We supply feed-axis drives to machine-tool builders, who bolt them into their own machines.
We need an AC servo motor, complete with the adapter plate and coupling half that join it to the axis.

1. Volume: 5,000 a year.
2. Rating at the coupling: 5 N m continuous at standstill, 15 N m peak, 4,700 rpm. The axis is horizontal and needs no holding brake.
3. Drive: 600 V DC link, 6 A rms continuous, 22 A rms peak, no field weakening.
4. Motor inertia without the coupling half: at most 0.0004 kg m².
5. The drive needs absolute position over 4,096 turns, kept without power (sine-cosine, 128 periods, 7 to 12 V), and a winding temperature signal.
6. Radial load: 700 N at the middle of the shaft end, with 10,000 h calculated bearing life at full speed.
7. Some customers take the bare motor: spigot 95 j6 x 3, four M8 screws on a 115 mm circle, keyed shaft end 19 k6 x 40 with its shoulder in the mounting face.
8. The machine has two M10 threads, 75 mm apart and 58.5 mm above the axis. Its coupling uses a six-leg elastomer spider, 52 x 27 mm, for three claws 37 degrees wide and 11 mm long. Claw tips stand 34 mm beyond the machine's face.
9. Room: 245 mm behind the machine's face, 140 mm wide, 95 mm above the axis and 60 mm below, cable plugs excluded.
10. Mass: at most 8.5 kg complete.
11. Cables: one power and one signal plug, both M23 x 1. Each outlet turns by hand through at least 200 degrees after installation.
12. IP65, 40 °C ambient, no fan and no coolant.
13. The shaft seal must be replaceable from the front, with the rear closed.
14. Factory cost: aim for 330 euros. An electric-motor maker will build it. Tools must pay back over 15,000 motors, and there is no labour for inserting or lacing coils by hand.

**Design reasoning**

**What sizes the motor**

1. *Direct drive.* A 3:1 gearbox would cut the motor's torque, but the motor would have to run at 14,100 rpm, and it would add length, backlash and cost. The shaft drives the coupling directly.

2. *A slim rotor with surface magnets.* The rotor is 48.6 mm over its bandage and 80 mm long. At 5 N m the shear on its surface is 5 / (2π x 0.0243² x 0.08) = 17 kPa, and 50 kPa at peak. I estimate 0.00033 kg m². At equal torque, inertia grows with the diameter squared, so a shorter rotor on 56 mm magnets would reach about 0.00045 and miss the limit. The 32 NdFeB magnets form eight poles in four rows, stepped 3.75 degrees apart so that the rows cancel each other's cogging. At 4,700 rpm a 4.9 g magnet pulls outward with about 27 N. The 0.3 mm glass-fibre bandage sees about 6 MPa from this, and leaves a 0.7 mm running gap in the 50 mm bore.

3. *Twelve tooth coils, wound in place.* A distributed winding would need coils inserted and laced. Here a needle winds each tooth through a 2 mm slot mouth. A ring board joins the coils, so no leads have to be laid between them by hand.

4. *Forty-eight turns.* These give an estimated 72.6 V per 1,000 rpm. At 4,700 rpm the back-EMF crest is 72.6 x 4.7 x √2 = 483 V. Sixty turns would bring it to 603 V, above the link by itself. With resistance and an estimated 10 mH a phase, 5 N m at full speed needs about 540 V while the magnets are cold and 4.2 A is enough. Warm magnets and saturation bring the current to an estimated 4.7 A at standstill and 18.8 A at peak.

5. *Heat goes out through the housing and the plate.* Four coils of 0.37 ohm make a phase, so standstill copper loss is 3 x 4.7² x 1.48 = 98 W cold, and about 137 W with the copper at 120 °C. Four sides of 96 x 200 mm give 0.077 m². At 12 W/m²K they alone would run about 150 K above ambient, so the bolted joint must carry a share: even at 120 °C in 40 °C air they shed only 12 x 0.077 x 80 = 74 W. The winding is potted to bring its heat to the iron, and a sensor lies between two end turns.

**Holding the stator and the shaft**

6. *Flange and body in one aluminium casting.* An extruded tube with a separate front would add a sealed joint and another machined fit. An iron casting would add about 1.8 kg and bring the set to 9.1 kg. Four corner channels let the M8 screws in from behind.

7. *Stator shrunk in and pinned.* The stack is 0.1 mm oversize on 86 mm. An 80 K rise takes away 11e-6 x 86 x 80 = 0.076 mm. A 3 mm pin in a notch therefore takes the torque if the grip fades: 15 / 0.042 = 357 N, or 51 MPa in shear, where soft steel yields at about 140.

8. *Front bearing 6205 locates, rear bearing 6202 floats.* The bearing centres are 124.5 mm apart and the load acts 42 mm ahead of the front one. The front bearing carries 700 x 166.5 / 124.5 = 936 N and the rear 236 N. With a 14 kN rating, the front one's life is (14,000 / 936)³ million turns, or 11,900 h at 4,700 rpm. Shaft and housing grow apart by about 0.11 mm when hot, which a wave washer takes up. An O-ring keeps the floating ring from creeping.

9. *Shaft in C45.* At the near end of the keyway, bending and 15 N m of torsion give about 30 MPa before notch effects. A notch factor of 3 makes it 90 MPa; C45 bears about 250 in reversed bending.

10. *A screwed seal carrier.* It clamps the front bearing's outer ring and holds the shaft seal. It unscrews from the front with a four-pin socket.

**Position, current and cables**

11. *A bought optical encoder* sits on a taper in the shaft's rear end. A thin spring-steel support stops its body from turning, but gives along the shaft.

12. *Two bought rotatable M23 receptacles* stand side by side on the rear shield, 32 mm apart. Each turns 230 degrees between stops. The 1.5 mm² phase leads loop round the encoder, so their plug can be held outside the open shield. Raised headers bring the board's contacts through the bearing wall to where fingers reach them.

**Joining the machine**

13. *A separate steel plate, 18 mm thick,* leaves the bare motor standard. The M8 x 25 screws engage 14 mm of thread. The M10 heads sink into 11 mm counterbores, whose edges clear the motor's flange by 0.75 mm, so the machine screws can be driven with the motor in place.

14. *A clamped and keyed coupling hub* sits 15 mm ahead of the mounting face. Its claws end at 52 mm, which is 34 mm beyond the plate. It passes the plate's 70 mm bore with at least 8 mm all round, clamp screw included.

**Making**

- Housing: gravity die cast A356 in T6, which suits its thick lobes, then turned from both ends.
- Rear shield and cover: die-cast A380. Milling these hollow shapes from solid would work against the cost aim.
- Stator and rotor sheets: stamped M400-50A, 0.5 mm, bonded.
- End insulators: PPS-GF40, one mould for both ends.
- Slot liners and wedges: PET and aramid laminate, cut on steel-rule dies, which are cheap tools.
- Seal carrier and rotor end plates: turned 6061-T6. Bandage rings: turned 304 tube.
- Shaft: turned C45, seal track hardened, seats ground.
- Torque support: stamped 301 spring steel.
- Ring board: etched FR4, four layers.
- Plate: laser-cut and milled S235. Hub: turned, broached and milled C45.
- Bought: bearings, seals, magnets, encoder, receptacles, board connectors, screws.

**Assembly and service**

1. Stack and insulate the stator, wind it, slide in the wedges, solder on the board, and pot.
2. Lower the housing at 150 °C over the stator and press in the pin.
3. Build and balance the rotor; guide it in between centres.
4. Press on the front bearing with the shaft's rear shoulder on an anvil. The rear bearing would cover that shoulder, so it follows later. Fit circlip and seal carrier.
5. Press on the rear bearing and fit the shield.
6. Fit the wired receptacles, earth lead and encoder; plug in; close the cover.
7. Clamp on the hub, then bolt on the plate.

**Check against the brief**

- 1, volume: the tools above are chosen for 5,000 a year.
- 2, rating: to be tested. Standstill torque depends on at least 63 W leaving through the plate. This must be worked out first, with the machine's temperature from the buyer; if it fails, the housing needs more surface. At top speed iron loss adds, so 5 N m there is short duty. The 15 N m peak is for lower speeds only: at 4,700 rpm (313 Hz) 18.8 A through 10 mH alone needs about 370 V a phase, and the link gives 600 / √6 = 245 V. The same figures allow the peak up to about 2,500 rpm. Whether that is enough is still to be asked of the buyer; if not, the winding needs less inductance.
- 3, drive: currents met by estimate, at 4.7 of 6 A and 18.8 of 22 A. Voltage not shown, at 540 of 600 V: only 10 % of the link is left for magnet scatter and cable; to be tested. If it is too little, the coils need fewer turns.
- 4, inertia: met by estimate, 0.00033 of 0.0004 kg m².
- 5, signals: met by the encoder (4,096 turns, 128 periods) and the winding sensor.
- 6, bearing life: met, 11,900 h calculated for 10,000. Grease life is to be tested.
- 7 and 8, interfaces: met, with spigot 95 x 3, bolt circle 115, shaft end 19 x 40 from the mounting face; M10 holes 75 mm apart and 58.5 mm up, 37-degree claws, tips at 34 mm.
- 9, room: met, at 223 mm behind the machine's face with an outlet at its worst angle, 127 mm wide, 85.5 mm above and 53 mm below (limits 245, 140, 95, 60).
- 10, mass: met, 7.33 of 8.5 kg estimated.
- 11, outlets: met, 230 degrees each for 200. To reach either inward stop, a head needs the other one turned aside first if that points the same way.
- 12, IP65 and 40 °C: to be tested, once the heat under 2 is settled.
- 13, seal: met. Pressing on a new front bearing still needs the rear opened and the rear bearing off, for the anvil.
- 14, cost: not costed. Tooth coils, castings, one insulator mould and bought receptacles serve it, and no coil is inserted or laced by hand. Before release, price the parts against 330 euros and the tools over 15,000 motors.

design.py (build123d, millimetres) builds the pieces and their assembly, and ends with product, the parts list, where each made piece names the folder of its shop programs. Its other words: bodies: what moves as one, the first standing still; joins: how the copies of a body hold; joints: a tree, each at 0 in the pose drawn; after: joints that move first; holds_by: the pair that keeps a setting, or hand, or load; flexible: thin and springy; stops: copies that meet at the end of a range; cables: drawn only; order: each copy with the way it comes from, and how far; show: about six seconds of the product at work; stands: false if it is held, hung or bolted down; mounted: what a wall, door or bench holds; hosted: borne by the machine named in part_of; part_of: the larger machine; in_place: wound, tied or threaded where it sits; yearly: how many are made in a year; spec: the ratings, loads, sizes and flows of such a product; drives: what moves each axis. Part 1 of 3:

FILE: design.py
"""Synchronous servo motor, 98 mm flange, 5 N m, 4,700 rpm, on an adapter plate and with a jaw coupling hub.

Pieces on the motor's axis are drawn with z along the shaft, z = 0 on the mounting face and y up.
"""
import functools
import math

from build123d import *


# ---- Mounting face: IEC 60072 flange 95 / 115
FLANGE, FLANGE_T, FLANGE_R = 98, 9, 8
SPIGOT_D, SPIGOT_H = 95, 3
BOLT_CIRCLE, BOLT_HOLE, BOLT_THREAD, BOLT_SEAT = 115, 9, 8, 15.4
RECESS_D, RECESS_FLOOR_D, RECESS_FLOOR = 86, 78, -5.5
FACE_RIB_ANGLES, FACE_RIB_FROM, FACE_RIB_W, FACE_RIB_TOP = (0, 45, 90, 135, 180), 29, 3, -2.5

# ---- Adapter plate
PLATE_W, PLATE_ABOVE, PLATE_BELOW, PLATE_T = 127, 70, 53, 18
PLATE_CORNER, PLATE_EDGE = 1, 0.5
PLATE_BORE, PLATE_RECESS, PLATE_SEAT = 70, 4, SPIGOT_D + 0.02  # the seat is 95 H7
PLATE_HOLE_X, PLATE_HOLE_Y = 37.5, 58.5
PLATE_CBORE, PLATE_CBORE_DEPTH, PLATE_HOLE = 17.5, 11, 11  # for M10 socket screws

# ---- Housing
HOUSING_STOCK, CAST_STOCK = 1, 0.5  # for machining: gravity die, pressure die
BODY_END = -144.5
BODY_DRAFT = 0.5
CORE_DRAFT = 0.75
CROWN, CROWN_R = 48.6, 260  # the four crowned sides, at the flange
CHANNEL_AT, CHANNEL_R, LOBE_R = 59.5, 10.3, 2.2  # the corner channels, at the flange
NECK_FILLET = 2.5
SPOT_D, SPOT_AT = 6.5, (-46.3, 27.6, -25)
TIE_X, TIE_Y, TIE_THREAD, TIE_HOLE, TIE_DEPTH = 41, 25.5, 4, 4.5, 13  # shield screws in the side lobes
DOWEL_AT, DOWEL_D, DOWEL_L, DOWEL_IN = (23, -42), 3, 8, 5.5  # off the pattern of the shield's pockets
DOWEL_HOLE, DOWEL_OUT = 3.1, 3  # in the shield
FRONT_WALL = -10.5
ROOM_D, ROOM_END = 84, -32.4  # round the front end turns
JOINT_D, JOINT_L, JOINT_PLAY = 87, 7, 0.08  # the shield's spigot, H8/f7

# ---- Bearings and shaft seal
FRONT_BEARING = (25, 33.6, 52, 15)  # 6205, fitted and changed from the front: bore, inner ring, outside, width
REAR_BEARING = (15, 21.4, 35, 11)  # 6202
FRONT_BEARING_Z, REAR_BEARING_Z = -29.5, -152  # their rear faces
FRONT_HUB_D, FRONT_HUB_BORE, FRONT_HUB_END, REAR_HUB_D, REAR_HUB_END = 62, 45, -32, 43, -140
SEAL_D, SEAL_OD, SEAL_W, SEAL_Z, SEAL_NOSE = 25, 35, 7, -2.5, 22.5  # DIN 3760
SEAL_HUB_D, SEAL_HUB_Z = 48, -1.5  # the seal carrier's hub stands back from the shaft's shoulder
CARRIER_THREAD, CARRIER_THREAD_L, CARRIER_PLAY, RELIEF_D, RELIEF_W = 54, 5, 0.06, 54.4, 1.6  # M54 x 1; 60 N m clamp the outer ring with 7 kN
SPANNER_CIRCLE, SPANNER_HOLE, SPANNER_DEPTH = 41.5, 4, 4  # for a four-pin socket
WAVE_OD, WAVE_ID, WAVE_T, WAVE_ROOM, WAVE_PRESS = 34.6, 29, 0.4, 1.7, 0.3
CREEP_RING, CREEP_GROOVE_D, CREEP_GROOVE_W, CREEP_Z = 34.5, 37.5, 2, -146.5  # an O-ring centres the floating outer ring and keeps it from creeping
CLIP_T, CLIP_LUG, CLIP_B, CLIP_HOLE, CLIP_WIDE, CLIP_GROOVE, CLIP_GAP, CLIP_SLOT = 1.2, 4.4, 3, 2, 4, 23.9, 4.2, 1.3  # DIN 471 25 x 1.2

# ---- Rear shield
COLLAR_END, SHIELD_END = -149.5, -191
DRUM_D, DRUM_DRAFT = 85.4, 0.6
RIB_AT, RIB_R, RIB_FILLET = 43.7, 4.4, 1.5
PAD_W, PAD_TOP, PAD_END = 59, 46, -177
COVER_THREAD, COVER_THREAD_DEPTH = 4, 10
REAR_WALL, CAVITY_D, SPIGOT_BORE = -148.5, 76.6, 79
SHOULDER_END, SHOULDER_BORE = -156, 28.5
WINDOW_W, WINDOW_R, WINDOW_FROM, WINDOW_TO = 12, 29, 208, 272  # for the two headers
POCKET_D, POCKET_DEPTH = 4.6, 5  # cored into the thick corners under the pad
SUPPORT_X, SUPPORT_Z, SUPPORT_BOSS = 29, -164, 8  # bosses for the torque support
EARTH_AT, EARTH_Z, EARTH_BOSS, EARTH_WAY = (-28, 14), -156, 9, 62
RING_CORD, RING_GROOVE_W, RING_GROOVE_DEPTH, RING_LEAD = 2, 2.65, 1.65, 0.7  # the two large O-rings and the lead-in of their bores

# ---- Cover
COVER_RIM, COVER_END, COVER_D, COVER_WALL, COVER_EDGE = 2.5, -204.5, 76.5, 2.5, 1.2
LUG_W, LUG_TOP = 14, 42
COVER_JOINT_D, COVER_JOINT_L, COVER_HOLE, COVER_STOCK = 79, 6, 4.3, 0.8
PRY_R, PRY_ANGLES, PRY_D, PRY_DEPTH = 44.3, (250, 290), 8, 1.2  # notches for a blade, underneath

# ---- Connectors, 25 square flange with holes on 19.8: z up from the pad, the barrel toward -x
CONNECTOR_X, CONNECTOR_Z = 16, -162
POWER_SWIVEL, SIGNAL_SWIVEL = 17, 7
SWIVEL_INWARD = 25  # each head's own stop, just short of its neighbour
STOP_R, STOP_H, STOP_ANGLE = 9.6, 1.6, 30  # the stop's lug
BASE, BASE_H, BASE_R, BASE_PITCH, BASE_THREAD, BASE_SEAT, CONNECTOR_SCREW_L = 25, 5.5, 2.6, 19.8, 2.5, 4, 8
BASE_COLLAR_D, BASE_COLLAR_H = 21, 7.5
PILOT_D, PILOT_L, NECK_D, NECK_BORE, BASE_THREAD_DEPTH = 19, 3, 16, 11, 5
PAD_HOLE_DEPTH, PAD_RING_D, PAD_RING_DEPTH, SMALL_CORD = 18, 23, 1.15, 1.5
HEAD_R, HEAD_TOP, NOSE = 14.7, 39.5, -24.5
BARREL_Z, BARREL_D, BARREL_END, BARREL_BORE = 24, 23, -41.5, 19.6  # M23 x 1
BARREL_RING, BARREL_GROOVE = 21, 1.3
BARREL_NOSE, BARREL_THREAD_FROM, BARREL_TURNS = 21.7, 2, 8  # the nose passes the core of the plug's nut, which is 21.92 at least
HEAD_ROWS = [  # x, half width, bottom, top, bottom radius, top radius
    (NOSE, 12.6, 11.4, 36.6, 12.5, 12.5),
    (-20.5, 13.2, 8.9, 37.3, 9, 5.5),
    (-15, 13.9, 7.9, 38.3, 4.2, 2.4),
    (-8, 14.5, 7.9, 39.1, 2.4, 2.1),
    (0, HEAD_R, 7.9, HEAD_TOP, 2, 2.2),
]
HOOD_SCREW_X, HOOD_SCREW_Y, HOOD_SCREW_Z, HOOD_SEAT_D, HOOD_THREAD_END = 5.3, 9.6, 37, 5.8, 27.5
FLUTE_AT, FLUTE_R = 14.3, 3.1  # with the hood off and the head straight, a driver reaches the front base screws down these
SEAM_W, SEAM_DEPTH, CATCH_ANGLE = 0.2, 0.5, 15
INSERT_FACE, INSERT_BACK = -31, -16

# ---- Coupling hub
HUB_D, HUB_Z, HUB_L, CLAW_L, CLAW_BORE, CLAW_ANGLE = 52, 15, 26, 11, 27, 37
HUB_SLIT, CLAMP_AT, CLAMP_SEAT, CLAMP_CBORE, CLAMP_HOLE, CLAMP_THREAD = 1.5, 17.5, 9, 11, 6.6, 6
KEY_ANGLE, SET_SCREW_L = 120, 12  # key and set screw, from the slit
CLAW_LEAD = 0.8  # the claws take the machine's six-leg elastomer spider, 52 x 27
BALANCE_R, BALANCE_HOLES = 19, ((5.6, 150), (6.9, 225))  # diameter, angle: with screws and key in place, under 3 g mm is left
CLAW_POSE = 146

# ---- Shaft end: DIN 748 19 k6 x 40 with its shoulder in the mounting face, key DIN 6885 A 6 x 6 x 32
SHAFT_D, SHAFT_L = 19, 40
KEY_B, KEY_L, KEY_Z, KEY_DEPTH, KEY_HUB_DEPTH = 6, 32, 20, 3.5, 2.8

LABEL_L, LABEL_H, LABEL_Z, LABEL_T = 76, 32, -57, 0.15

# ---- Stator: 12 tooth coils
SHEET, SHEETS = 0.5, 160
STACK, STACK_FRONT = SHEET * SHEETS, -43
STACK_REAR = STACK_FRONT - STACK
STATOR_D, STATOR_BORE, SHRINK, SLOTS = 86, 50, 0.1, 12  # in a JS7 seat, 0.02 to 0.05 of the shrink is left at 100 C
NOTCH_ANGLE, NOTCH_FLOOR, NOTCH_W, STATOR_PIN_Z = 315, 41, 3.04, -50  # a pin through the housing stands in the notch and takes the torque
STATOR_PIN_HOLE = DOWEL_D - 0.02  # reamed tight, so that the pin stays in and shuts the wall
TOOTH_W, SLOT_IN, SLOT_OUT, SLOT_MOUTH, SLOT_R = 6.4, 27.2, 38.2, 2, 0.5
LINER_T, WEDGE_T, WEDGE_W, WEDGE_LEAD = 0.25, 0.5, 6.8, 1.5
INSULATOR_T, INSULATOR_D, WALL_H, GUARD_W = 2.5, 82, 7, 10
POST_R, POST_D, POST_H, PEG_D, PEG_H, PEG_ANGLES = 39.6, 2.4, 10, 1.6, 3.2, (15, 135, 225)  # uneven, so the board goes on one way only
COIL_IN, COIL_OUT, COIL_GAP = 28, 37.8, SLOT_MOUTH / 2  # the gap is the winding needle's lane
TURNS, WIRE_D, WIRE_OVER, COIL_OHMS = 48, 0.75, 0.83, 0.37  # 61 % fill; 72.6 V per 1,000 rpm, 1.18 N m/A
TERMINAL_AT, TERMINAL_D, TERMINAL_PRESS, TERMINAL_IN = (39.55, 3), 1, 0.01, 3  # along and off the tooth's middle
BOARD_OD, BOARD_ID, BOARD_T, TERMINAL_HOLE, LEAD_HOLE, PEG_HOLE = 84, 51, 1.6, 1.3, 0.9, 1.7
LEAD_D, LEAD_OUT = 0.6, 1
BOARD_Z = STACK_REAR - POST_H
POTTING_FRONT_D, POTTING_FRONT_H, POTTING_REAR_D, POTTING_REAR_H = 83.4, 9.8, 85.2, 13.5
SADDLE = 0.8  # rounded rise on each tooth of the insulator, under the wire
SENSOR_ANGLE, SENSOR_R, SENSOR_UP, SENSOR_D, SENSOR_L, SENSOR_PITCH = 270, 33.7, 5.35, 3, 7, 2.5  # in the valley between the two lowest coils
PHASE_PLUG = dict(poles=3, pitch=7.92, pin=2, width=20, thick=7, angle=225)
SENSOR_PLUG = dict(poles=2, pitch=3, pin=0.8, width=7, thick=5, angle=SENSOR_ANGLE)
HEADER_H, PLUG_H, PIN_IN, SOCKET_WALL = 30, 13.5, 7, 0.4  # the headers reach through the shield's wall, to where fingers get at the plugs
TOOTH_ANGLES = [(k + 0.5) * 360 / SLOTS for k in range(SLOTS)]
SLOT_ANGLES = [k * 360 / SLOTS for k in range(SLOTS)]

# ---- Rotor: 8 poles
POLES, MAGNET_ROWS = 8, 4
COGGING_PITCH = 360 / math.lcm(POLES, SLOTS)
ROW_SKEW = [(k - (MAGNET_ROWS - 1) / 2) * COGGING_PITCH / MAGNET_ROWS for k in range(MAGNET_ROWS)]  # the rows cancel each other's cogging
ROTOR_AF, ROTOR_D, ROTOR_SEAT, ROTOR_PRESS = 42.4, 48, 25, 0.04
MAGNET_W, NOSE_H = 13, 0.7
LIGHT_HOLE, LIGHT_R = 4.5, 16.8  # under each pole, for low inertia
END_PLATE_T, END_PLATE_BORE, END_LIP_D, END_LIP_BORE, END_LIP_L = 3, 24.97, 46, 39, 5
BANDAGE_T, BAND_RING_D, BAND_RING_L, BAND_RING_PLAY = 0.3, 48.6, 4, 0.06
COLLAR_D, BACK_D, SHAFT_END = 31, 20, -155

# ---- Encoder and torque support
ENCODER_D, ENCODER_FRONT, ENCODER_L = 37, -160, 30
TAPER_D, TAPER, TAPER_L, ENCODER_SHAFT_D, ENCODER_SCREW_L = 9.25, 1 / 10, 9, 12, 45
SUPPORT_T, SUPPORT_BEND, SUPPORT_OD, SUPPORT_ID, SUPPORT_W = 0.3, 1.2, 35, 14, 16
SUPPORT_FOOT, SUPPORT_RISE = 8, 4  # half width of the strip that lies on the encoder; beyond it both halves rise clear at this angle
SUPPORT_LEG, SUPPORT_TIP, SUPPORT_SCREW_Y, SUPPORT_SLOT = 21.5, 34, 13, 5

AXIS_Z = PLATE_BELOW
DIAGONALS = (45, 135, 225, 315)
TIES = [(sx * TIE_X, sy * TIE_Y) for sx in (1, -1) for sy in (1, -1)]
POCKETS = [(side * TIE_Y, TIE_X) for side in (1, -1)]
BASE_HOLES = [(sx * BASE_PITCH / 2, sy * BASE_PITCH / 2) for sx in (1, -1) for sy in (1, -1)]
BOTTOM = (Align.CENTER, Align.CENTER, Align.MIN)
TOP = (Align.CENTER, Align.CENTER, Align.MAX)


def polar(radius, angle):
    return radius * math.cos(math.radians(angle)), radius * math.sin(math.radians(angle))


def lean(length, angle):
    return abs(length) * math.tan(math.radians(angle))


def turned(x, y, angle):
    c, s = polar(1, angle)
    return x * c - y * s, x * s + y * c


def outline(points, plane=Plane.XZ):
    """A closed sketch through (u, v) or (u, v, corner radius); on the XZ plane it is a half section to revolve."""
    with BuildSketch(plane) as sketch:
        with BuildLine():
            Polyline(*[p[:2] for p in points], close=True)
        make_face()
        for u, v, radius in (p for p in points if len(p) == 3):
            fillet(sketch.vertices().sort_by_distance((u, v, 0))[0], radius)
    return sketch.sketch


def tapped(size, pitch, depth):
    """Half section of a blind tapped hole from z = 0 down: countersink, thread, core hole and drill point."""
    r, core, end = size / 2, (size - pitch) / 2, -depth - 2 * pitch
    return outline([(0, 0), (r + 0.2, 0), (r, -0.2), (r, -depth), (core, -depth), (core, end), (0, end - lean(core, 20))])


def revolved(sketch):
    return Solid.revolve(sketch.face(), 360, Axis.Z)


def rearward(section, to, draft):
    """A section that is symmetric in x, drawn out to z = to with draft."""
    face = section.face()
    z = face.center().Z
    return Solid.extrude_taper(face, (0, 0, z - to), draft).rotate(Axis((0, 0, z), (0, 1, 0)), 180)


BOLTS = [polar(BOLT_CIRCLE / 2, a) for a in DIAGONALS]
RIBS = [polar(RIB_AT, a) for a in DIAGONALS]
PITCH = {2.5: 0.45, 3: 0.5, 4: 0.7, 6: 1, 8: 1.25, BARREL_D: 1, CARRIER_THREAD: 1}


# ================================================================ outside

def make_adapter_plate():
    with BuildPart() as plate:
        with BuildSketch() as face:
            with Locations((0, (PLATE_ABOVE - PLATE_BELOW) / 2)):
                Rectangle(PLATE_W, PLATE_ABOVE + PLATE_BELOW)
            chamfer(face.vertices(), PLATE_CORNER)
        extrude(amount=PLATE_T)
        chamfer(plate.edges().group_by(Axis.Z)[0] + plate.edges().group_by(Axis.Z)[-1], PLATE_EDGE)
        r, bore = PLATE_SEAT / 2, PLATE_BORE / 2
        revolve(outline([(0, 0), (r + PLATE_EDGE, 0), (r, PLATE_EDGE), (r, PLATE_RECESS), (bore, PLATE_RECESS),
                         (bore, PLATE_T - PLATE_EDGE), (bore + PLATE_EDGE, PLATE_T), (0, PLATE_T)]), Axis.Z, mode=Mode.SUBTRACT)
        with Locations(Plane.XY.rotated((0, 180, 0))):
            with Locations(*BOLTS):
                CounterSinkHole(BOLT_THREAD / 2, BOLT_THREAD / 2 + 0.3, counter_sink_angle=90)
            with Locations((PLATE_HOLE_X, PLATE_HOLE_Y), (-PLATE_HOLE_X, PLATE_HOLE_Y)):
                CounterBoreHole(PLATE_HOLE / 2, PLATE_CBORE / 2, PLATE_CBORE_DEPTH)
    return plate.part


def body_section(z):
    """Four crowned sides and four corner channels; the draft takes it in toward the rear."""
    less = lean(z + FLANGE_T, BODY_DRAFT)
    with BuildSketch(Plane.XY.offset(z)) as section:
        Rectangle(2 * FLANGE, 2 * FLANGE)
        for angle in (0, 90, 180, 270):
            with Locations(polar(CROWN - CROWN_R, angle)):
                Circle(CROWN_R - less, mode=Mode.INTERSECT)
        with PolarLocations(CHANNEL_AT, 4, 45):
            Circle(CHANNEL_R + less, mode=Mode.SUBTRACT)
        fillet(section.vertices(), LOBE_R - less)
    return section.sketch


BEARING_FACE = FRONT_BEARING_Z + FRONT_BEARING[3]


@functools.cache
def housing_casting():
    """The housing as it leaves the die, with its machining stock."""
    stock = HOUSING_STOCK
    end, top = BODY_END - stock, SPIGOT_H + stock
    mouth, bearing, shoulder = STATOR_D / 2 - 0.5, FRONT_BEARING[2] / 2 - stock, FRONT_HUB_BORE / 2 - stock
    with BuildPart() as casting:
        with BuildSketch(Plane.XY.offset(stock)):
            Circle(FLANGE)
        extrude(amount=-FLANGE_T - stock)
        add(rearward(body_section(-FLANGE_T), end, BODY_DRAFT))
        fillet([e for e in casting.edges().filter_by_position(Axis.Z, -FLANGE_T - 0.01, -FLANGE_T + 0.01) if e.length < FLANGE], NECK_FILLET)
        with BuildSketch(Plane.XY.offset(stock)):
            RectangleRounded(FLANGE, FLANGE, FLANGE_R)
        flange = extrude(amount=-FLANGE_T - NECK_FILLET - 2 * stock, taper=1, mode=Mode.PRIVATE)
        with Locations((0, 0, stock)):
            waste = Cylinder(FLANGE + 1, FLANGE_T + NECK_FILLET + 2 * stock, align=TOP, mode=Mode.PRIVATE)
        add(waste - flange, mode=Mode.SUBTRACT)
        with Locations(*[(x, y, -FLANGE_T) for x, y in BOLTS]):  # flat seats for the washers
            Cone(BOLT_SEAT / 2 + 0.2, BOLT_SEAT / 2, NECK_FILLET + 1, align=TOP, mode=Mode.SUBTRACT)
        revolve(outline([(0, 0), (SPIGOT_D / 2 + stock + 0.2, 0), (SPIGOT_D / 2 + stock, top), (0, top)]), Axis.Z)
        # the dished front face with its ribs
        revolve(outline([(0, top), (0, RECESS_FLOOR), (RECESS_FLOOR_D / 2, RECESS_FLOOR, 2), (RECESS_D / 2, top)]), Axis.Z, mode=Mode.SUBTRACT)
        with BuildSketch(Plane.XY.offset(RECESS_FLOOR - 0.5)):
            with Locations(*[Location(polar(FACE_RIB_FROM, a), a) for a in FACE_RIB_ANGLES]):
                Rectangle(RECESS_D / 2 - FACE_RIB_FROM, FACE_RIB_W + 0.5, align=(Align.MIN, Align.CENTER))
        extrude(amount=FACE_RIB_TOP - RECESS_FLOOR + 0.5, taper=5)
        # the stator's room, with the bearing hub standing in it
        revolve(outline([(0, end), (0, FRONT_HUB_END), (FRONT_HUB_D / 2, FRONT_HUB_END), (FRONT_HUB_D / 2 + 0.6, FRONT_WALL, 1.5),
                         (mouth - lean(end - FRONT_WALL, CORE_DRAFT), FRONT_WALL, 2), (mouth, end)]), Axis.Z, mode=Mode.SUBTRACT)
        floor = FRONT_BEARING_Z + stock
        revolve(outline([(0, FRONT_HUB_END), (shoulder - 0.2, FRONT_HUB_END), (shoulder, floor), (bearing - 0.5, floor, 1.5),
                         (bearing + 0.1, RECESS_FLOOR), (0, RECESS_FLOOR)]), Axis.Z, mode=Mode.SUBTRACT)
    return casting.part


THREAD_END = RECESS_FLOOR - CARRIER_THREAD_L
RELIEF_END = THREAD_END - RELIEF_W
CARRIER_SEAT = [(CARRIER_THREAD / 2 + 0.3, RECESS_FLOOR), (CARRIER_THREAD / 2, RECESS_FLOOR - 0.3), (CARRIER_THREAD / 2, THREAD_END),
                (RELIEF_D / 2, THREAD_END), (RELIEF_D / 2, RELIEF_END)]
FRONT_BEARING_BORE = [(FRONT_BEARING[2] / 2 + 0.5, RELIEF_END), (FRONT_BEARING[2] / 2, RELIEF_END - 0.8), (FRONT_BEARING[2] / 2, FRONT_BEARING_Z),
                      (FRONT_HUB_BORE / 2, FRONT_BEARING_Z), (FRONT_HUB_BORE / 2, FRONT_HUB_END)]
STATOR_SEAT = [(JOINT_D / 2 + RING_LEAD, BODY_END), (JOINT_D / 2, BODY_END + 1.9), (JOINT_D / 2, BODY_END + JOINT_L + 1),
               (STATOR_D / 2 + 0.25, BODY_END + JOINT_L + 2), (STATOR_D / 2 + 0.25, STACK_REAR - 2), (STATOR_D / 2, STACK_REAR - 1),
               (STATOR_D / 2, STACK_FRONT - 2.2), (STATOR_D / 2 + 0.4, STACK_FRONT - 1.2), (STATOR_D / 2 + 0.4, STACK_FRONT)]
ROOM = [(ROOM_D / 2, STACK_FRONT), (ROOM_D / 2, ROOM_END), (ROOM_D / 2 - 1.5, ROOM_END + 0.2)]
SPIGOT_FACE = [(SPIGOT_D / 2 - 0.5, SPIGOT_H), (SPIGOT_D / 2, SPIGOT_H - 0.5), (SPIGOT_D / 2, 0)]
STATOR_PIN_PLANE = Plane((*polar(NOTCH_FLOOR, NOTCH_ANGLE), STATOR_PIN_Z), x_dir=(0, 0, 1), z_dir=(*polar(1, NOTCH_ANGLE), 0))


def make_housing():
    with BuildPart() as housing:
        add(housing_casting())
        revolve(outline([(0, 5), (0, SPIGOT_H), *SPIGOT_FACE, (FLANGE, 0), (FLANGE, 5)]), Axis.Z, mode=Mode.SUBTRACT)
        revolve(outline([(0, RECESS_FLOOR), *CARRIER_SEAT, *FRONT_BEARING_BORE, (0, FRONT_HUB_END)]), Axis.Z, mode=Mode.SUBTRACT)
        revolve(outline([(0, ROOM[-1][1]), *ROOM[::-1], *STATOR_SEAT[::-1], (FLANGE, BODY_END), (FLANGE, BODY_END - 2), (0, BODY_END - 2)]),
                Axis.Z, mode=Mode.SUBTRACT)
        with Locations(*BOLTS):
            Cylinder(BOLT_HOLE / 2, 2 * FLANGE_T, mode=Mode.SUBTRACT)
        with Locations(*[Location((x, y, BODY_END), (180, 0, 0)) for x, y in TIES]):
            add(revolved(tapped(TIE_THREAD, PITCH[4], TIE_DEPTH)), mode=Mode.SUBTRACT)
        with Locations((*DOWEL_AT, BODY_END)):
            Cylinder(DOWEL_D / 2, DOWEL_IN, align=BOTTOM, mode=Mode.SUBTRACT)
        with Locations(STATOR_PIN_PLANE):
            Cylinder(STATOR_PIN_HOLE / 2, DOWEL_L + 1, align=BOTTOM, mode=Mode.SUBTRACT)
        with Locations(Plane(SPOT_AT, z_dir=(-1, 0, 0))):
            Cylinder(SPOT_D / 2, 3, align=BOTTOM, mode=Mode.SUBTRACT)
    return housing.part


CARRIER_PILOT = (FRONT_BEARING[2] - CARRIER_PLAY) / 2
CARRIER_REAR = [(CARRIER_PILOT - 0.3, BEARING_FACE), (CARRIER_PILOT, BEARING_FACE + 0.3), (CARRIER_PILOT, THREAD_END - 0.5),
                (CARRIER_THREAD / 2, THREAD_END + 0.5), (CARRIER_THREAD / 2, RECESS_FLOOR)]
CARRIER_HUB = [(SEAL_HUB_D / 2 - 0.3, SEAL_HUB_Z), (SEAL_HUB_D / 2, SEAL_HUB_Z - 0.3), (SEAL_HUB_D / 2, RECESS_FLOOR)]
SEAL_BORE = [(SEAL_OD / 2 + 0.3, SEAL_HUB_Z), (SEAL_OD / 2, SEAL_HUB_Z - 0.8), (SEAL_OD / 2, SEAL_Z - SEAL_W), (SEAL_OD / 2 - 2, SEAL_Z - SEAL_W)]
CARRIER_INSIDE = [(FRONT_HUB_BORE / 2, BEARING_FACE), (FRONT_HUB_BORE / 2, BEARING_FACE + 2), (SEAL_OD / 2 - 2, BEARING_FACE + 2)]
SPANNER_HOLES = [polar(SPANNER_CIRCLE / 2, a) for a in DIAGONALS]


def make_seal_carrier():
    """Screwed ring that clamps the front bearing's outer ring; its hub holds the shaft seal."""
    with BuildPart() as carrier:
        revolve(outline(CARRIER_REAR + CARRIER_HUB[::-1] + SEAL_BORE + CARRIER_INSIDE[::-1]), Axis.Z)
        with Locations(*[(x, y, SEAL_HUB_Z) for x, y in SPANNER_HOLES]):
            Cylinder(SPANNER_HOLE / 2, SPANNER_DEPTH, align=TOP, mode=Mode.SUBTRACT)
    return carrier.part


def drum_section(z, less=0):
    """The shield's drum with its four screw ribs; the cover's rim has the same outline."""
    with BuildSketch(Plane.XY.offset(z)) as section:
        Circle(DRUM_D / 2 - less)
        with Locations(*RIBS):
            Circle(RIB_R - less / 2)
        fillet([v for v in section.vertices() if abs(math.hypot(v.X, v.Y) - DRUM_D / 2 + less) < 0.01 and abs(v.Y) > 1], RIB_FILLET)
    return section.sketch


ON_PAD = [Plane((side * CONNECTOR_X, PAD_TOP, CONNECTOR_Z), x_dir=(0, 0, 1), z_dir=(0, 1, 0)).location for side in (-1, 1)]


def pad_core():
    """The cored lead of a connector's hole, with z = 0 on the pad."""
    return revolved(outline([(0, -PAD_HOLE_DEPTH), (PILOT_D / 2 - 1.2, -PAD_HOLE_DEPTH), (PILOT_D / 2 - 0.3, 2), (0, 2)]))


@functools.cache
def shield_casting():
    """The rear shield as it leaves the die, with its machining stock."""
    face, end = BODY_END + CAST_STOCK, SHIELD_END - CAST_STOCK
    nose, cavity, hub, bearing = BODY_END + JOINT_L, CAVITY_D / 2, REAR_HUB_D / 2, REAR_BEARING[2] / 2
    wave_seat = REAR_BEARING_Z - WAVE_ROOM
    with BuildPart() as casting:
        add(rearward(body_section(face), COLLAR_END, 1))
        add(rearward(drum_section(COLLAR_END), end, DRUM_DRAFT))
        with BuildSketch(Plane.XY.offset(face)):
            with Locations((0, PAD_TOP + 0.8)):
                Rectangle(PAD_W, PAD_TOP - RIBS[0][1] + 1, align=(Align.CENTER, Align.MAX))
        extrude(amount=PAD_END - face, taper=DRUM_DRAFT)
        # spigot and bearing hub toward the stator
        revolve(outline([(0, face - 1), (0, REAR_HUB_END), (hub - 0.3, REAR_HUB_END), (hub, face, 1), (SPIGOT_BORE / 2, face, 1), (SPIGOT_BORE / 2 + 0.4, nose),
                         (JOINT_D / 2 + 0.3, nose), (JOINT_D / 2 + 0.5, face), (JOINT_D / 2, face - 1)]), Axis.Z)
        # the encoder's room, and the bosses that stand in it
        revolve(outline([(0, end), (0, SHOULDER_END), (hub - 0.5, SHOULDER_END, 1), (hub, REAR_WALL, 1), (cavity, REAR_WALL, 1.5),
                         (COVER_JOINT_D / 2 - 0.3, end)]), Axis.Z, mode=Mode.SUBTRACT)
        with Locations((SUPPORT_X, 0, SUPPORT_Z - CAST_STOCK), (-SUPPORT_X, 0, SUPPORT_Z - CAST_STOCK)):
            Cone(SUPPORT_BOSS / 2, SUPPORT_BOSS / 2 + 0.6, REAR_WALL - SUPPORT_Z + 1.5, align=BOTTOM)
        with Locations((*EARTH_AT, EARTH_Z - CAST_STOCK)):
            Cone(EARTH_BOSS / 2, EARTH_BOSS / 2 + 0.4, REAR_WALL - EARTH_Z + 1.5, align=BOTTOM)
        revolve(outline([(0, REAR_HUB_END), (bearing - 0.3, REAR_HUB_END), (bearing - 0.8, wave_seat + CAST_STOCK),
                         (SHOULDER_BORE / 2 - 0.4, wave_seat + CAST_STOCK), (SHOULDER_BORE / 2 - 0.6, SHOULDER_END), (0, SHOULDER_END)]),
                Axis.Z, mode=Mode.SUBTRACT)
        with BuildSketch(Plane.XY.offset(REAR_WALL)):
            SlotArc(Edge.make_circle(WINDOW_R, start_angle=WINDOW_FROM, end_angle=WINDOW_TO), WINDOW_W)
        extrude(amount=face - REAR_WALL, dir=(0, 0, 1), taper=4, mode=Mode.SUBTRACT)
        with Locations(*ON_PAD):
            add(pad_core(), mode=Mode.SUBTRACT)
        with Locations(*[(x, y, face) for x, y in POCKETS]):
            Cone(POCKET_D / 2 - 0.4, POCKET_D / 2, POCKET_DEPTH + CAST_STOCK, align=TOP, mode=Mode.SUBTRACT)
    return casting.part


SHIELD_GROOVE_Z = BODY_END + 3.5
SHIELD_SPIGOT_R = (JOINT_D - JOINT_PLAY) / 2
SHIELD_SPIGOT = [(SHIELD_SPIGOT_R - 0.5, BODY_END + JOINT_L), (SHIELD_SPIGOT_R, BODY_END + JOINT_L - 1), (SHIELD_SPIGOT_R, BODY_END)]
REAR_BEARING_BORE = [(REAR_BEARING[2] / 2 + 0.51, REAR_HUB_END), (REAR_BEARING[2] / 2 + 0.01, REAR_HUB_END - 0.5),
                     (REAR_BEARING[2] / 2 + 0.01, REAR_BEARING_Z - WAVE_ROOM), (SHOULDER_BORE / 2, REAR_BEARING_Z - WAVE_ROOM),
                     (SHOULDER_BORE / 2, SHOULDER_END)]
COVER_SEAT = [(COVER_JOINT_D / 2 + RING_LEAD, SHIELD_END), (COVER_JOINT_D / 2, SHIELD_END + 1.6), (COVER_JOINT_D / 2, SHIELD_END + COVER_JOINT_L + 1)]


def groove(d, z):
    """Half section of the groove for a large O-ring, in a spigot of diameter d."""
    r, half = d / 2, RING_GROOVE_W / 2
    return outline([(r - RING_GROOVE_DEPTH, z - half), (r + 1, z - half), (r + 1, z + half), (r - RING_GROOVE_DEPTH, z + half)])


def make_rear_shield():
    with BuildPart() as shield:
        add(shield_casting())
        revolve(outline([*SHIELD_SPIGOT, (FLANGE, BODY_END), (FLANGE, BODY_END + JOINT_L)]), Axis.Z, mode=Mode.SUBTRACT)
        revolve(groove(JOINT_D, SHIELD_GROOVE_Z), Axis.Z, mode=Mode.SUBTRACT)
        revolve(outline([(0, REAR_HUB_END), *REAR_BEARING_BORE, (0, SHOULDER_END)]), Axis.Z, mode=Mode.SUBTRACT)
        with Locations((0, 0, CREEP_Z)):
            Cylinder(CREEP_GROOVE_D / 2, CREEP_GROOVE_W, mode=Mode.SUBTRACT)
        revolve(outline([(0, SHIELD_END - 1), (FLANGE, SHIELD_END - 1), (FLANGE, SHIELD_END), *COVER_SEAT, (0, COVER_SEAT[-1][1])]),
                Axis.Z, mode=Mode.SUBTRACT)
        with Locations((0, PAD_TOP, CONNECTOR_Z)):  # the connector pad
            Box(FLANGE, 5, 40, align=(Align.CENTER, Align.MIN, Align.CENTER), mode=Mode.SUBTRACT)
        with Locations(*ON_PAD):
            Cylinder(PILOT_D / 2, PAD_HOLE_DEPTH, align=TOP, mode=Mode.SUBTRACT)
            Cylinder(PAD_RING_D / 2, PAD_RING_DEPTH, align=TOP, mode=Mode.SUBTRACT)
            with Locations(*BASE_HOLES):
                add(revolved(tapped(BASE_THREAD, PITCH[2.5], BASE_THREAD_DEPTH)), mode=Mode.SUBTRACT)
        with Locations(*[(x, y, BODY_END) for x, y in TIES]):
            Cylinder(TIE_HOLE / 2, BODY_END - COLLAR_END, align=TOP, mode=Mode.SUBTRACT)
        with Locations((*DOWEL_AT, BODY_END)):
            Cylinder(DOWEL_HOLE / 2, DOWEL_OUT, align=TOP, mode=Mode.SUBTRACT)
        with Locations(*[Location((x, y, SHIELD_END), (180, 0, 0)) for x, y in RIBS]):
            add(revolved(tapped(COVER_THREAD, PITCH[4], COVER_THREAD_DEPTH)), mode=Mode.SUBTRACT)
        for (x, y), z, size, depth in SHIELD_BOSSES:
            with Locations(Location((x, y, z), (180, 0, 0))):
                Cylinder(5, 1, align=BOTTOM, mode=Mode.SUBTRACT)
                add(revolved(tapped(size, PITCH[size], depth)), mode=Mode.SUBTRACT)
    return shield.part


SHIELD_BOSSES = [((SUPPORT_X, 0), SUPPORT_Z, 3, 7.5), ((-SUPPORT_X, 0), SUPPORT_Z, 3, 7.5), (EARTH_AT, EARTH_Z, 4, 7.5)]


@functools.cache
def cover_casting():
    """The cover as it leaves the die, with its machining stock."""
    face, rim, nose = SHIELD_END + COVER_STOCK, SHIELD_END - COVER_RIM, SHIELD_END + COVER_JOINT_L
    r, inside = COVER_D / 2, COVER_D / 2 - COVER_WALL
    with BuildPart() as casting:
        add(rearward(drum_section(face, lean(SHIELD_END - COLLAR_END, DRUM_DRAFT)), rim, 1.5))
        revolve(outline([(0, COVER_END), (r - 0.4, COVER_END, COVER_EDGE), (r, rim, 0.8), (r + 1.5, rim), (r + 1.5, rim + 1), (0, rim + 1)]), Axis.Z)
        with BuildSketch(Plane.XY.offset(rim)) as lug:
            Circle(LUG_TOP)
            with Locations((0, inside - 3)):
                Rectangle(LUG_W, 15, align=(Align.CENTER, Align.MIN), mode=Mode.INTERSECT)
            fillet(lug.vertices().group_by(Axis.Y)[-1], 1.2)
        extrude(amount=COVER_END - rim, taper=2)
        revolve(outline([(0, face), (COVER_JOINT_D / 2 + 0.5, face), (COVER_JOINT_D / 2 + 0.3, nose), (0, nose)]), Axis.Z)
        revolve(outline([(0, nose), (inside + 0.3, nose), (inside - 0.4, COVER_END + COVER_WALL, 1), (0, COVER_END + COVER_WALL)]),
                Axis.Z, mode=Mode.SUBTRACT)
    return casting.part


COVER_GROOVE_Z = SHIELD_END + 3
COVER_SPIGOT = [(COVER_JOINT_D / 2 - 0.45, SHIELD_END + COVER_JOINT_L), (COVER_JOINT_D / 2 - 0.05, SHIELD_END + COVER_JOINT_L - 0.8),
                (COVER_JOINT_D / 2 - 0.05, SHIELD_END)]
PRY_NOTCHES = [polar(PRY_R, a) for a in PRY_ANGLES]


def make_cover():
    with BuildPart() as cover:
        add(cover_casting())
        revolve(outline([*COVER_SPIGOT, (FLANGE, SHIELD_END), (FLANGE, SHIELD_END + COVER_JOINT_L)]), Axis.Z, mode=Mode.SUBTRACT)
        revolve(groove(COVER_JOINT_D, COVER_GROOVE_Z), Axis.Z, mode=Mode.SUBTRACT)
        with Locations(*[(x, y, SHIELD_END) for x, y in RIBS]):
            Cylinder(COVER_HOLE / 2, COVER_RIM, align=TOP, mode=Mode.SUBTRACT)
        with Locations(*[(x, y, SHIELD_END) for x, y in PRY_NOTCHES]):
            Cylinder(PRY_D / 2, PRY_DEPTH, align=TOP, mode=Mode.SUBTRACT)
    return cover.part


def stop_sector(play, middle, angle):
    """The swivel stop's lug, or with play the groove that it runs in."""
    inner, outer, low = NECK_D / 2 - 0.5, STOP_R + play, BASE_COLLAR_H - STOP_H - play
    section = outline([(inner, low), (outer, low), (outer, BASE_COLLAR_H), (inner, BASE_COLLAR_H)])
    return Solid.revolve(section.face(), angle, Axis.Z).rotate(Axis.Z, middle - angle / 2)


def make_connector_base():
    """The receptacle's flange; the head swings round by the side of -y."""
    with BuildPart() as base:
        with BuildSketch():
            RectangleRounded(BASE, BASE, BASE_R)
        extrude(amount=BASE_H, taper=1.5)
        fillet(base.edges().group_by(Axis.Z)[-1], 0.6)
        with Locations(*[(x, y, BASE_SEAT) for x, y in BASE_HOLES]):
            Cone(2.9, 3.1, BASE_H, align=BOTTOM, mode=Mode.SUBTRACT)
        revolve(outline([(0, -PILOT_L), (PILOT_D / 2 - 0.5, -PILOT_L), (PILOT_D / 2 - 0.12, -PILOT_L + 0.6), (PILOT_D / 2 - 0.05, 0), (BASE_COLLAR_D / 2 + 0.2, 0),
                         (BASE_COLLAR_D / 2, BASE_COLLAR_H), (0, BASE_COLLAR_H)]), Axis.Z)
        Cylinder(NECK_D / 2, 2 * BASE_COLLAR_H, mode=Mode.SUBTRACT)
        add(stop_sector(0.1, 270, 180 + 2 * SWIVEL_INWARD + STOP_ANGLE), mode=Mode.SUBTRACT)
        with Locations(*BASE_HOLES):
            Cone(1.35, 1.5, BASE_SEAT, align=BOTTOM, mode=Mode.SUBTRACT)
    return base.part


HOOD_SCREWS = [(HOOD_SCREW_X, side * HOOD_SCREW_Y) for side in (1, -1)]


def head_section(x, half, bottom, top, below, above):
    return outline([(-half, bottom, below), (half, bottom, below), (half, top, above), (-half, top, above)], Plane.YZ.offset(x))


@functools.cache
def connector_head():
    """Elbow and hood of the angled connector as one hollow body."""
    _, _, bottom, _, below, above = HEAD_ROWS[-1]
    with BuildPart() as head:
        loft([head_section(*row).face() for row in HEAD_ROWS])
        revolve(outline([(0, bottom), (-HEAD_R, bottom, below), (-HEAD_R, HEAD_TOP, above), (0, HEAD_TOP)], Plane.YZ), Axis.Z, 180)
        Cylinder(8, BARREL_Z + 7, align=BOTTOM, mode=Mode.SUBTRACT)
        with BuildSketch(Plane.YZ.offset(-2)):
            with Locations((0, BARREL_Z)):
                Circle(BARREL_BORE / 2)
        extrude(amount=NOSE, mode=Mode.SUBTRACT)
    return head.part


def hood_seam(gap):
    """All that belongs to the elbow: the front, below a line that arcs down the side."""
    top = HOOD_SCREW_Z
    return outline([(-1 - gap, 0), (20, 0), (20, top - 0.5 + gap), (11.5 - gap, top - 0.5 + gap), (9.5 - gap, top - 3.5 + gap),
                    (-1 - gap, top - 3.5 + gap, 9 + gap)])


NECK_BOTTOM, NECK_TOP, NECK_RING_Z, SNAP_WIRE, SLEEVE_D = -PILOT_L - 2.5, BASE_COLLAR_H + 3, -1.2, 1, 11.5
GRIP_Z, GRIP_W, GRIP_GROOVE, GRIP_T, GRIP_PRESS, GRIP_WAVES = 0.7, 5, 14.5, 0.2, 0.1, 16  # the swivel's tolerance ring


def make_connector_elbow():
    neck, collar, under, low, high = NECK_D / 2 - 0.04, BASE_COLLAR_D / 2, -PILOT_L, GRIP_Z - 0.1, GRIP_Z + GRIP_W + 0.1
    with BuildPart() as elbow:
        add(connector_head())
        extrude(hood_seam(0), amount=20, both=True, mode=Mode.INTERSECT)
        revolve(outline([(NECK_BORE / 2, NECK_BOTTOM), (neck - 0.5, NECK_BOTTOM), (neck, NECK_BOTTOM + 0.5), (neck, under - 1.05), (neck - 1.05, under - 1.05),
                         (neck - 1.05, under + 0.05), (neck, under + 0.05), (neck, NECK_RING_Z - 1), (6.8, NECK_RING_Z - 1), (6.8, NECK_RING_Z + 1),
                         (neck, NECK_RING_Z + 1), (neck, low), (GRIP_GROOVE / 2, low), (GRIP_GROOVE / 2, high), (neck, high),
                         (neck, BASE_COLLAR_H), (collar, BASE_COLLAR_H), (collar, NECK_TOP), (NECK_BORE / 2, NECK_TOP)]), Axis.Z)
        add(stop_sector(0, 180, STOP_ANGLE))
        with Locations(*[polar(FLUTE_AT, a) for a in (45, -45)]):
            Cylinder(FLUTE_R, HEAD_TOP, align=BOTTOM, mode=Mode.SUBTRACT)
        with Locations(*[(x, y, HOOD_THREAD_END) for x, y in HOOD_SCREWS]):
            Cylinder(BASE_THREAD / 2, HEAD_TOP - HOOD_THREAD_END, align=BOTTOM, mode=Mode.SUBTRACT)
    return elbow.part

def make_connector_hood():
    with BuildPart() as seam:
        extrude(hood_seam(SEAM_W), amount=20, both=True)
        Cylinder(HEAD_R - SEAM_DEPTH, HEAD_TOP, align=BOTTOM, mode=Mode.SUBTRACT)
    with BuildPart() as hood:
        add(connector_head())
        extrude(hood_seam(0), amount=20, both=True, mode=Mode.SUBTRACT)
        add(seam.part, mode=Mode.SUBTRACT)
        Cylinder(BASE_COLLAR_D / 2, NECK_TOP, align=BOTTOM, mode=Mode.SUBTRACT)
        with BuildSketch(Plane.XY.offset(HOOD_SCREW_Z)):  # the screws' seats, open to the rim
            for x, y in HOOD_SCREWS:
                SlotCenterPoint((1.25 * x, 1.25 * y), (x, y), HOOD_SEAT_D)
        extrude(amount=HEAD_TOP - HOOD_SCREW_Z, mode=Mode.SUBTRACT)
        with Locations(*[(x, y, HOOD_SCREW_Z) for x, y in HOOD_SCREWS]):
            Cylinder(BASE_THREAD / 2 + 0.1, 7, align=TOP, mode=Mode.SUBTRACT)
        with BuildSketch(Plane.XY.offset(HEAD_TOP - 2)):  # two windows for the hood's catches
            with PolarLocations(HEAD_R - 2.9, 2, -CATCH_ANGLE, 4 * CATCH_ANGLE):
                SlotOverall(4.2, 1.6, rotation=90)
        extrude(amount=3, mode=Mode.SUBTRACT)
    return hood.part


def make_connector_barrel():
    """Along z from the hood's nose: O-ring groove, M23 x 1 thread, plain nose."""
    r, nose, length, pitch = BARREL_D / 2, BARREL_NOSE / 2, NOSE - BARREL_END, PITCH[BARREL_D]
    root, first, last = r - 0.09, BARREL_THREAD_FROM, BARREL_THREAD_FROM + BARREL_TURNS * pitch
    with BuildPart() as barrel:
        with BuildSketch(Plane.XZ):
            with BuildLine():
                Spline([(r if k % 2 else root, first + k * pitch / 2) for k in range(2 * BARREL_TURNS + 1)], tangents=[(0, 1), (0, 1)])
                Polyline((root, last), (nose, last + 0.6), (nose, length - 0.4), (nose - 0.4, length), (BARREL_BORE / 2, length), (BARREL_BORE / 2, 0),
                         (BARREL_RING / 2, 0), (BARREL_RING / 2, BARREL_GROOVE), (root, BARREL_GROOVE), (root, first))
            make_face()
        revolve(axis=Axis.Z)
        with Locations((0, BARREL_BORE / 2 - 1, NOSE - INSERT_FACE)):  # the plug's key
            Box(2, 1.5, 10, align=(Align.CENTER, Align.MIN, Align.MIN))
    return barrel.part


CLAW_ANGLES = (60, 180, 300)
CLAMP_PLANE = Plane((CLAMP_AT, CLAMP_SEAT, HUB_L / 2), x_dir=(1, 0, 0), z_dir=(0, 1, 0))
SET_SCREW_PLANE = Plane((0, 0, HUB_L / 2), x_dir=(0, 0, 1), z_dir=(*polar(1, KEY_ANGLE), 0))
HUB_BORE, HUB_KEYWAY = SHAFT_D + 0.02, KEY_B + 0.02


def make_coupling_hub():
    """Three-claw hub with its slit along +x."""
    r, bore, top = HUB_D / 2, HUB_BORE / 2, HUB_L + CLAW_L
    with BuildPart() as hub:
        revolve(outline([(bore, 0.5), (bore + 0.5, 0), (r - 0.5, 0), (r, 0.5), (r, top - 0.5), (r - 0.5, top), (CLAW_BORE / 2, top),
                         (CLAW_BORE / 2, HUB_L), (bore, HUB_L)]), Axis.Z)
        for angle in CLAW_ANGLES:
            gap = [(0, 0), *(polar(HUB_D, angle + a) for a in (CLAW_ANGLE / 2, 60, 120 - CLAW_ANGLE / 2))]
            extrude(outline(gap, Plane.XY.offset(HUB_L)), amount=CLAW_L, dir=(0, 0, 1), mode=Mode.SUBTRACT)
            for side in (1, -1):  # lead-in along each flank
                with Locations(Rotation(0, 0, angle + side * CLAW_ANGLE / 2) * Pos(0, 0, top) * Rotation(45, 0, 0)):
                    Box(r, CLAW_LEAD * math.sqrt(2), CLAW_LEAD * math.sqrt(2), align=(Align.MIN, Align.CENTER, Align.CENTER), mode=Mode.SUBTRACT)
        for diameter, angle in BALANCE_HOLES:
            with Locations(polar(BALANCE_R, angle)):
                Cylinder(diameter / 2, HUB_L, align=BOTTOM, mode=Mode.SUBTRACT)
        with Locations(Rotation(0, 0, KEY_ANGLE)):
            Box(bore + KEY_HUB_DEPTH, HUB_KEYWAY, HUB_L, align=(Align.MIN, Align.CENTER, Align.MIN), mode=Mode.SUBTRACT)
        Box(r, HUB_SLIT, HUB_L, align=(Align.MIN, Align.CENTER, Align.MIN), mode=Mode.SUBTRACT)
        with Locations(CLAMP_PLANE):
            Cylinder(CLAMP_CBORE / 2, r, align=BOTTOM, mode=Mode.SUBTRACT)
            Cylinder(CLAMP_HOLE / 2, CLAMP_SEAT, align=TOP, mode=Mode.SUBTRACT)
            Cylinder(CLAMP_THREAD / 2, HUB_D, align=TOP, mode=Mode.SUBTRACT)
        with Locations(SET_SCREW_PLANE):
            Cylinder(CLAMP_THREAD / 2, r, align=BOTTOM, mode=Mode.SUBTRACT)
    return hub.part


def make_label():
    with BuildPart() as label:
        with BuildSketch(Plane.YZ.offset(CROWN - 3)):
            with Locations((0, LABEL_Z)):
                RectangleRounded(LABEL_H, LABEL_L, 3)
        extrude(amount=5)
        with Locations((CROWN - CROWN_R, 0, -FLANGE_T)):
            less = lean(100, BODY_DRAFT)
            Cone(CROWN_R - less + LABEL_T, CROWN_R + LABEL_T, 100, align=TOP, rotation=(0, 0, 180), mode=Mode.INTERSECT)
            Cone(CROWN_R - less, CROWN_R, 100, align=TOP, rotation=(0, 0, 180), mode=Mode.SUBTRACT)
    return label.part


def make_socket_screw(size, length, knurls=0):
    """ISO 4762."""
    head, key = {4: (7, 3), 6: (10, 5), 8: (13, 6)}[size]
    r = size / 2
    with BuildPart() as screw:
        revolve(outline([(0, -length), (r - 0.1 * size, -length), (r, -length + 0.1 * size), (r, 0), (head / 2, 0), (head / 2, 0.9 * size),
                         (head / 2 - 0.1 * size, size), (0, size)]), Axis.Z)
        with BuildSketch(Plane.XY.offset(size)):
            RegularPolygon(key / 2, 6, major_radius=False)
        extrude(amount=-0.55 * size, mode=Mode.SUBTRACT)
        if knurls:
            with BuildSketch(Plane.XY.offset(0.1 * size)):
                Circle(head)
                Polygon(*[polar(head / 2 + (-0.1 if k % 2 else 0.02), 180 * k / knurls) for k in range(2 * knurls)], align=None, mode=Mode.SUBTRACT)
            extrude(amount=size, mode=Mode.SUBTRACT)
    return screw.part


def make_pan_screw(size, length, hexalobular=False):
    """ISO 7045, or ISO 14583 with its hexalobular socket."""
    head, high = {2.5: (5, 2.1), 3: (5.6, 2.4), 4: (8, 3.1)}[size]
    r = size / 2
    with BuildPart() as screw:
        revolve(outline([(0, -length), (r - 0.12 * size, -length), (r, -length + 0.12 * size), (r, 0), (head / 2, 0),
                         (head / 2, high, 0.55 * high), (0, high)]), Axis.Z)
        with BuildSketch(Plane.XY.offset(high)):
            if hexalobular:
                Circle(0.24 * head)
                with PolarLocations(0.26 * head, 6):
                    Circle(0.09 * head, mode=Mode.SUBTRACT)
            else:
                Rectangle(0.52 * head, 0.13 * head)
                Rectangle(0.13 * head, 0.52 * head)
        extrude(amount=-0.55 * high, mode=Mode.SUBTRACT)
    return screw.part


def make_set_screw(size, length):
    """ISO 4026."""
    with BuildPart() as screw:
        Cylinder(size / 2, length, align=TOP)
        chamfer(screw.edges().sort_by(Axis.Z)[0], 0.1 * size)
        with BuildSketch():
            RegularPolygon(size / 4, 6, major_radius=False)
        extrude(amount=-0.6 * size, mode=Mode.SUBTRACT)
    return screw.part


SPLIT_WASHER = {4: (7.6, 4.1, 0.9), 8: (14.8, 8.1, 2)}  # DIN 127 B, pressed flat: outside, bore, thickness


def make_split_washer(size):
    outside, bore, thick = SPLIT_WASHER[size]
    with BuildPart() as washer:
        Cylinder(outside / 2, thick, align=BOTTOM)
        Cylinder(bore / 2, thick, align=BOTTOM, mode=Mode.SUBTRACT)
        with Locations(Location((-outside / 2, 0, thick / 2), (30, 0, 0))):
            Box(outside, 0.06 * size, 4 * thick, mode=Mode.SUBTRACT)
    return washer.part


# ================================================================ stator

def on_tooth(u, v, side=1):
    """A point of the slot on +x, given along (u) and off (v) the middle of the tooth beside it."""
    c, s = polar(1, 180 / SLOTS)
    return u * c + v * s, side * (u * s - v * c)


def on_flank(x, v, side=1):
    """The point of the slot on +x that lies at x, and v off the middle of the tooth beside it."""
    c, s = polar(1, 180 / SLOTS)
    return x, side * (x * s - v) / c


def slot_points(start):
    """One slot, from a mouth that starts at radius start. The backs of its two tooth tips lie in one plane, for the wedge."""
    mouth, half = SLOT_MOUTH / 2, TOOTH_W / 2
    upper = [(start, mouth), (SLOT_IN, mouth, SLOT_R), (*on_flank(SLOT_IN, half), SLOT_R), (*on_tooth(SLOT_OUT, half), SLOT_R)]
    return [(x, -y, *r) for x, y, *r in upper] + [(SLOT_OUT / polar(1, 180 / SLOTS)[0], 0, SLOT_R)] + upper[::-1]


# behind a tooth; it also clocks the sheets in the stacking fixture
NOTCH = [(*turned(radius, side * NOTCH_W / 2, NOTCH_ANGLE), 0.3) for radius, side in ((NOTCH_FLOOR, 1), (NOTCH_FLOOR, -1), (STATOR_D / 2 + 1, -1), (STATOR_D / 2 + 1, 1))]


def make_stator_sheet():
    slot, notch = outline(slot_points(STATOR_BORE / 2 - 1), Plane.XY), outline(NOTCH, Plane.XY)
    with BuildPart() as sheet:
        with BuildSketch():
            Circle((STATOR_D + SHRINK) / 2)
            Circle(STATOR_BORE / 2, mode=Mode.SUBTRACT)
            with PolarLocations(0, SLOTS):
                add(slot, mode=Mode.SUBTRACT)
            add(notch, mode=Mode.SUBTRACT)
        extrude(amount=SHEET)
    return sheet.part


LINER_L, LINER_PLAY, LINER_BEND = STACK + 2 * INSULATOR_T, 0.02, 0.3


def liner_points(inset, radius):
    """A face of the slot liner, from lip to lip; the lips cover the tooth tips up to the mouth."""
    half = TOOTH_W / 2
    side = lambda s: [(SLOT_IN + inset, s * (SLOT_MOUTH / 2 + 0.05)), (*on_flank(SLOT_IN + inset, half + inset, s), radius),
                      (*on_tooth(SLOT_OUT - inset, half + inset, s), radius)]
    return side(-1) + [((SLOT_OUT - inset) / polar(1, 180 / SLOTS)[0], 0, radius)] + side(1)[::-1]


LINER_SECTION = liner_points(LINER_PLAY, LINER_BEND + LINER_T) + liner_points(LINER_PLAY + LINER_T, LINER_BEND)[::-1]


def make_slot_liner():
    with BuildPart() as liner:
        extrude(outline(LINER_SECTION, Plane.XY), amount=LINER_L, dir=(0, 0, 1))
    return liner.part


WEDGE_IN = SLOT_IN + LINER_PLAY + LINER_T
WEDGE_PLANE = Plane((WEDGE_IN, 0, 0), x_dir=(0, 0, 1), z_dir=(1, 0, 0))
WEDGE_OUTLINE = [(side * x, side * y) for side in (1, -1) for x, y in (
    (LINER_L / 2 - WEDGE_LEAD, -WEDGE_W / 2), (LINER_L / 2, WEDGE_LEAD - WEDGE_W / 2), (LINER_L / 2, WEDGE_W / 2 - WEDGE_LEAD), (LINER_L / 2 - WEDGE_LEAD, WEDGE_W / 2))]


def make_slot_wedge():
    """Slid in over both lips of the liner after winding; it shuts the slot."""
    with BuildPart() as wedge:
        extrude(outline(WEDGE_OUTLINE, Plane.XY), amount=WEDGE_T, dir=(0, 0, 1))
    return wedge.part


INSULATOR_BORE = STATOR_BORE + 0.4
COIL_TERMINALS = [(TERMINAL_AT[0], side * TERMINAL_AT[1]) for side in (-1, 1)]  # start and end
TERMINALS = [turned(*spot, a) for a in TOOTH_ANGLES for spot in COIL_TERMINALS]
PEGS = [polar(POST_R, a) for a in PEG_ANGLES]


@functools.cache
def make_end_insulator():
    """Covers the stack's end; its outer wall and inner guards hold the end turns. The wall takes the terminal pins and carries the board on three posts."""
    r, bore, slot = INSULATOR_D / 2, INSULATOR_BORE / 2, outline(slot_points(STATOR_BORE / 2 - 1), Plane.XY)
    rise, stem = WALL_H - INSULATOR_T, TOOTH_W / 2 - 0.1
    half = [(bore + 0.2, GUARD_W / 2), (SLOT_IN - 0.6, GUARD_W / 2), (SLOT_IN - 0.1, stem), (COIL_IN - 0.05, stem)]
    with BuildPart() as guard:
        extrude(outline([(u, -v) for u, v in half] + half[::-1], Plane.XY.offset(INSULATOR_T)), amount=rise)
        draft(guard.faces().filter_by(Plane.XY, reverse=True), Plane.XY.offset(INSULATOR_T), 1)
    with BuildPart() as wall:
        with Locations((0, 0, INSULATOR_T)):
            Cone(r, r - lean(rise, 0.6), rise, align=BOTTOM)
        with BuildSketch(Plane.XY.offset(WALL_H)):
            RegularPolygon(SLOT_OUT + 0.1, SLOTS, major_radius=False)
        extrude(amount=-rise, taper=0.6, mode=Mode.SUBTRACT)
    saddle = outline([(-TOOTH_W / 2, INSULATOR_T), (TOOTH_W / 2, INSULATOR_T), (TOOTH_W / 2, INSULATOR_T + SADDLE, 0.6),
                      (-TOOTH_W / 2, INSULATOR_T + SADDLE, 0.6)], Plane.YZ.offset(COIL_IN + 0.6))
    with BuildPart() as insulator:
        with BuildSketch():
            Circle(r)
            Circle(bore, mode=Mode.SUBTRACT)
            with PolarLocations(0, SLOTS):
                add(slot, mode=Mode.SUBTRACT)
        extrude(amount=INSULATOR_T)
        add(wall.part)
        seat = extrude(saddle, amount=COIL_OUT - COIL_IN - 1.2, dir=(1, 0, 0), mode=Mode.PRIVATE)
        with PolarLocations(0, SLOTS, TOOTH_ANGLES[0]):
            add(guard.part)
            add(seat)
        with Locations(*[(x, y, WALL_H) for x, y in TERMINALS]):
            Cylinder(TERMINAL_D / 2, TERMINAL_IN, align=TOP, mode=Mode.SUBTRACT)
        with Locations(*[(x, y, WALL_H) for x, y in PEGS]):
            Cone(POST_D / 2, POST_D / 2 - 0.05, POST_H - WALL_H, align=BOTTOM)
        with Locations(*[(x, y, POST_H) for x, y in PEGS]):
            Cone(PEG_D / 2, PEG_D / 2 - 0.15, PEG_H, align=BOTTOM)
    return insulator.part


TERMINAL_PIN_D, TERMINAL_FOOT, PIN_TIP = TERMINAL_D + TERMINAL_PRESS, WALL_H - TERMINAL_IN, POST_H + BOARD_T + LEAD_OUT


def make_terminal_pin():
    """A light press, which the glass-filled wall bears; the barbs on its foot hold it until it is soldered and potted."""
    with BuildPart() as pin:
        Cylinder(TERMINAL_PIN_D / 2, PIN_TIP - TERMINAL_FOOT, align=BOTTOM)
        chamfer(pin.edges().filter_by(GeomType.CIRCLE), 0.25)
    return pin.part


COIL_EYE = TOOTH_W / 2 + LINER_PLAY + LINER_T + 0.03
WRAP_UP, WRAP_D, WRAP_L = WALL_H + 1, TERMINAL_PIN_D + 2 * WIRE_OVER, 2 * WIRE_OVER


def coil_build(u):
    """How thick the turns lie at u along the tooth."""
    return lean(u, 180 / SLOTS) - COIL_GAP - COIL_EYE


def coil_section(u, build):
    with BuildSketch(Plane.YZ.offset(u)) as section:
        RectangleRounded(2 * (COIL_EYE + build), LINER_L + 2 * (SADDLE + build), SADDLE + build)
    return section.sketch


@functools.cache
def coil_body():
    """The room that a coil takes round the tooth on +x, with each end wrapped twice round a terminal pin."""
    with BuildPart() as body:
        loft([coil_section(u, coil_build(u)).face() for u in (COIL_IN, COIL_OUT)], ruled=True)
        with Locations(*[(u, v, -STACK / 2 - WRAP_UP) for u, v in COIL_TERMINALS]):
            Cylinder(WRAP_D / 2, WRAP_L)
            Cylinder(WIRE_OVER / 2, WRAP_D, rotation=(0, 90, 0), align=TOP)
    return body.part


def make_coil():
    with BuildPart() as coil:
        add(coil_body())
        extrude(coil_section(COIL_IN, 0), amount=COIL_OUT - COIL_IN, mode=Mode.SUBTRACT)
        with Locations(*[(u, v, -STACK / 2 - WRAP_UP) for u, v in COIL_TERMINALS]):
            Cylinder(TERMINAL_PIN_D / 2 + 0.02, WRAP_L, mode=Mode.SUBTRACT)
    return coil.part


SENSOR_LEADS = [(side * SENSOR_PITCH / 2, 0) for side in (-1, 1)]


def make_winding_sensor():
    """KTY84 in a double sleeve along x, with its two leads along +z."""
    with BuildPart() as sensor:
        Cylinder(SENSOR_D / 2, SENSOR_L, rotation=(0, 90, 0))
        with Locations(*SENSOR_LEADS):
            Cylinder(LEAD_D / 2, PIN_TIP - SENSOR_UP, align=BOTTOM)
    return sensor.part
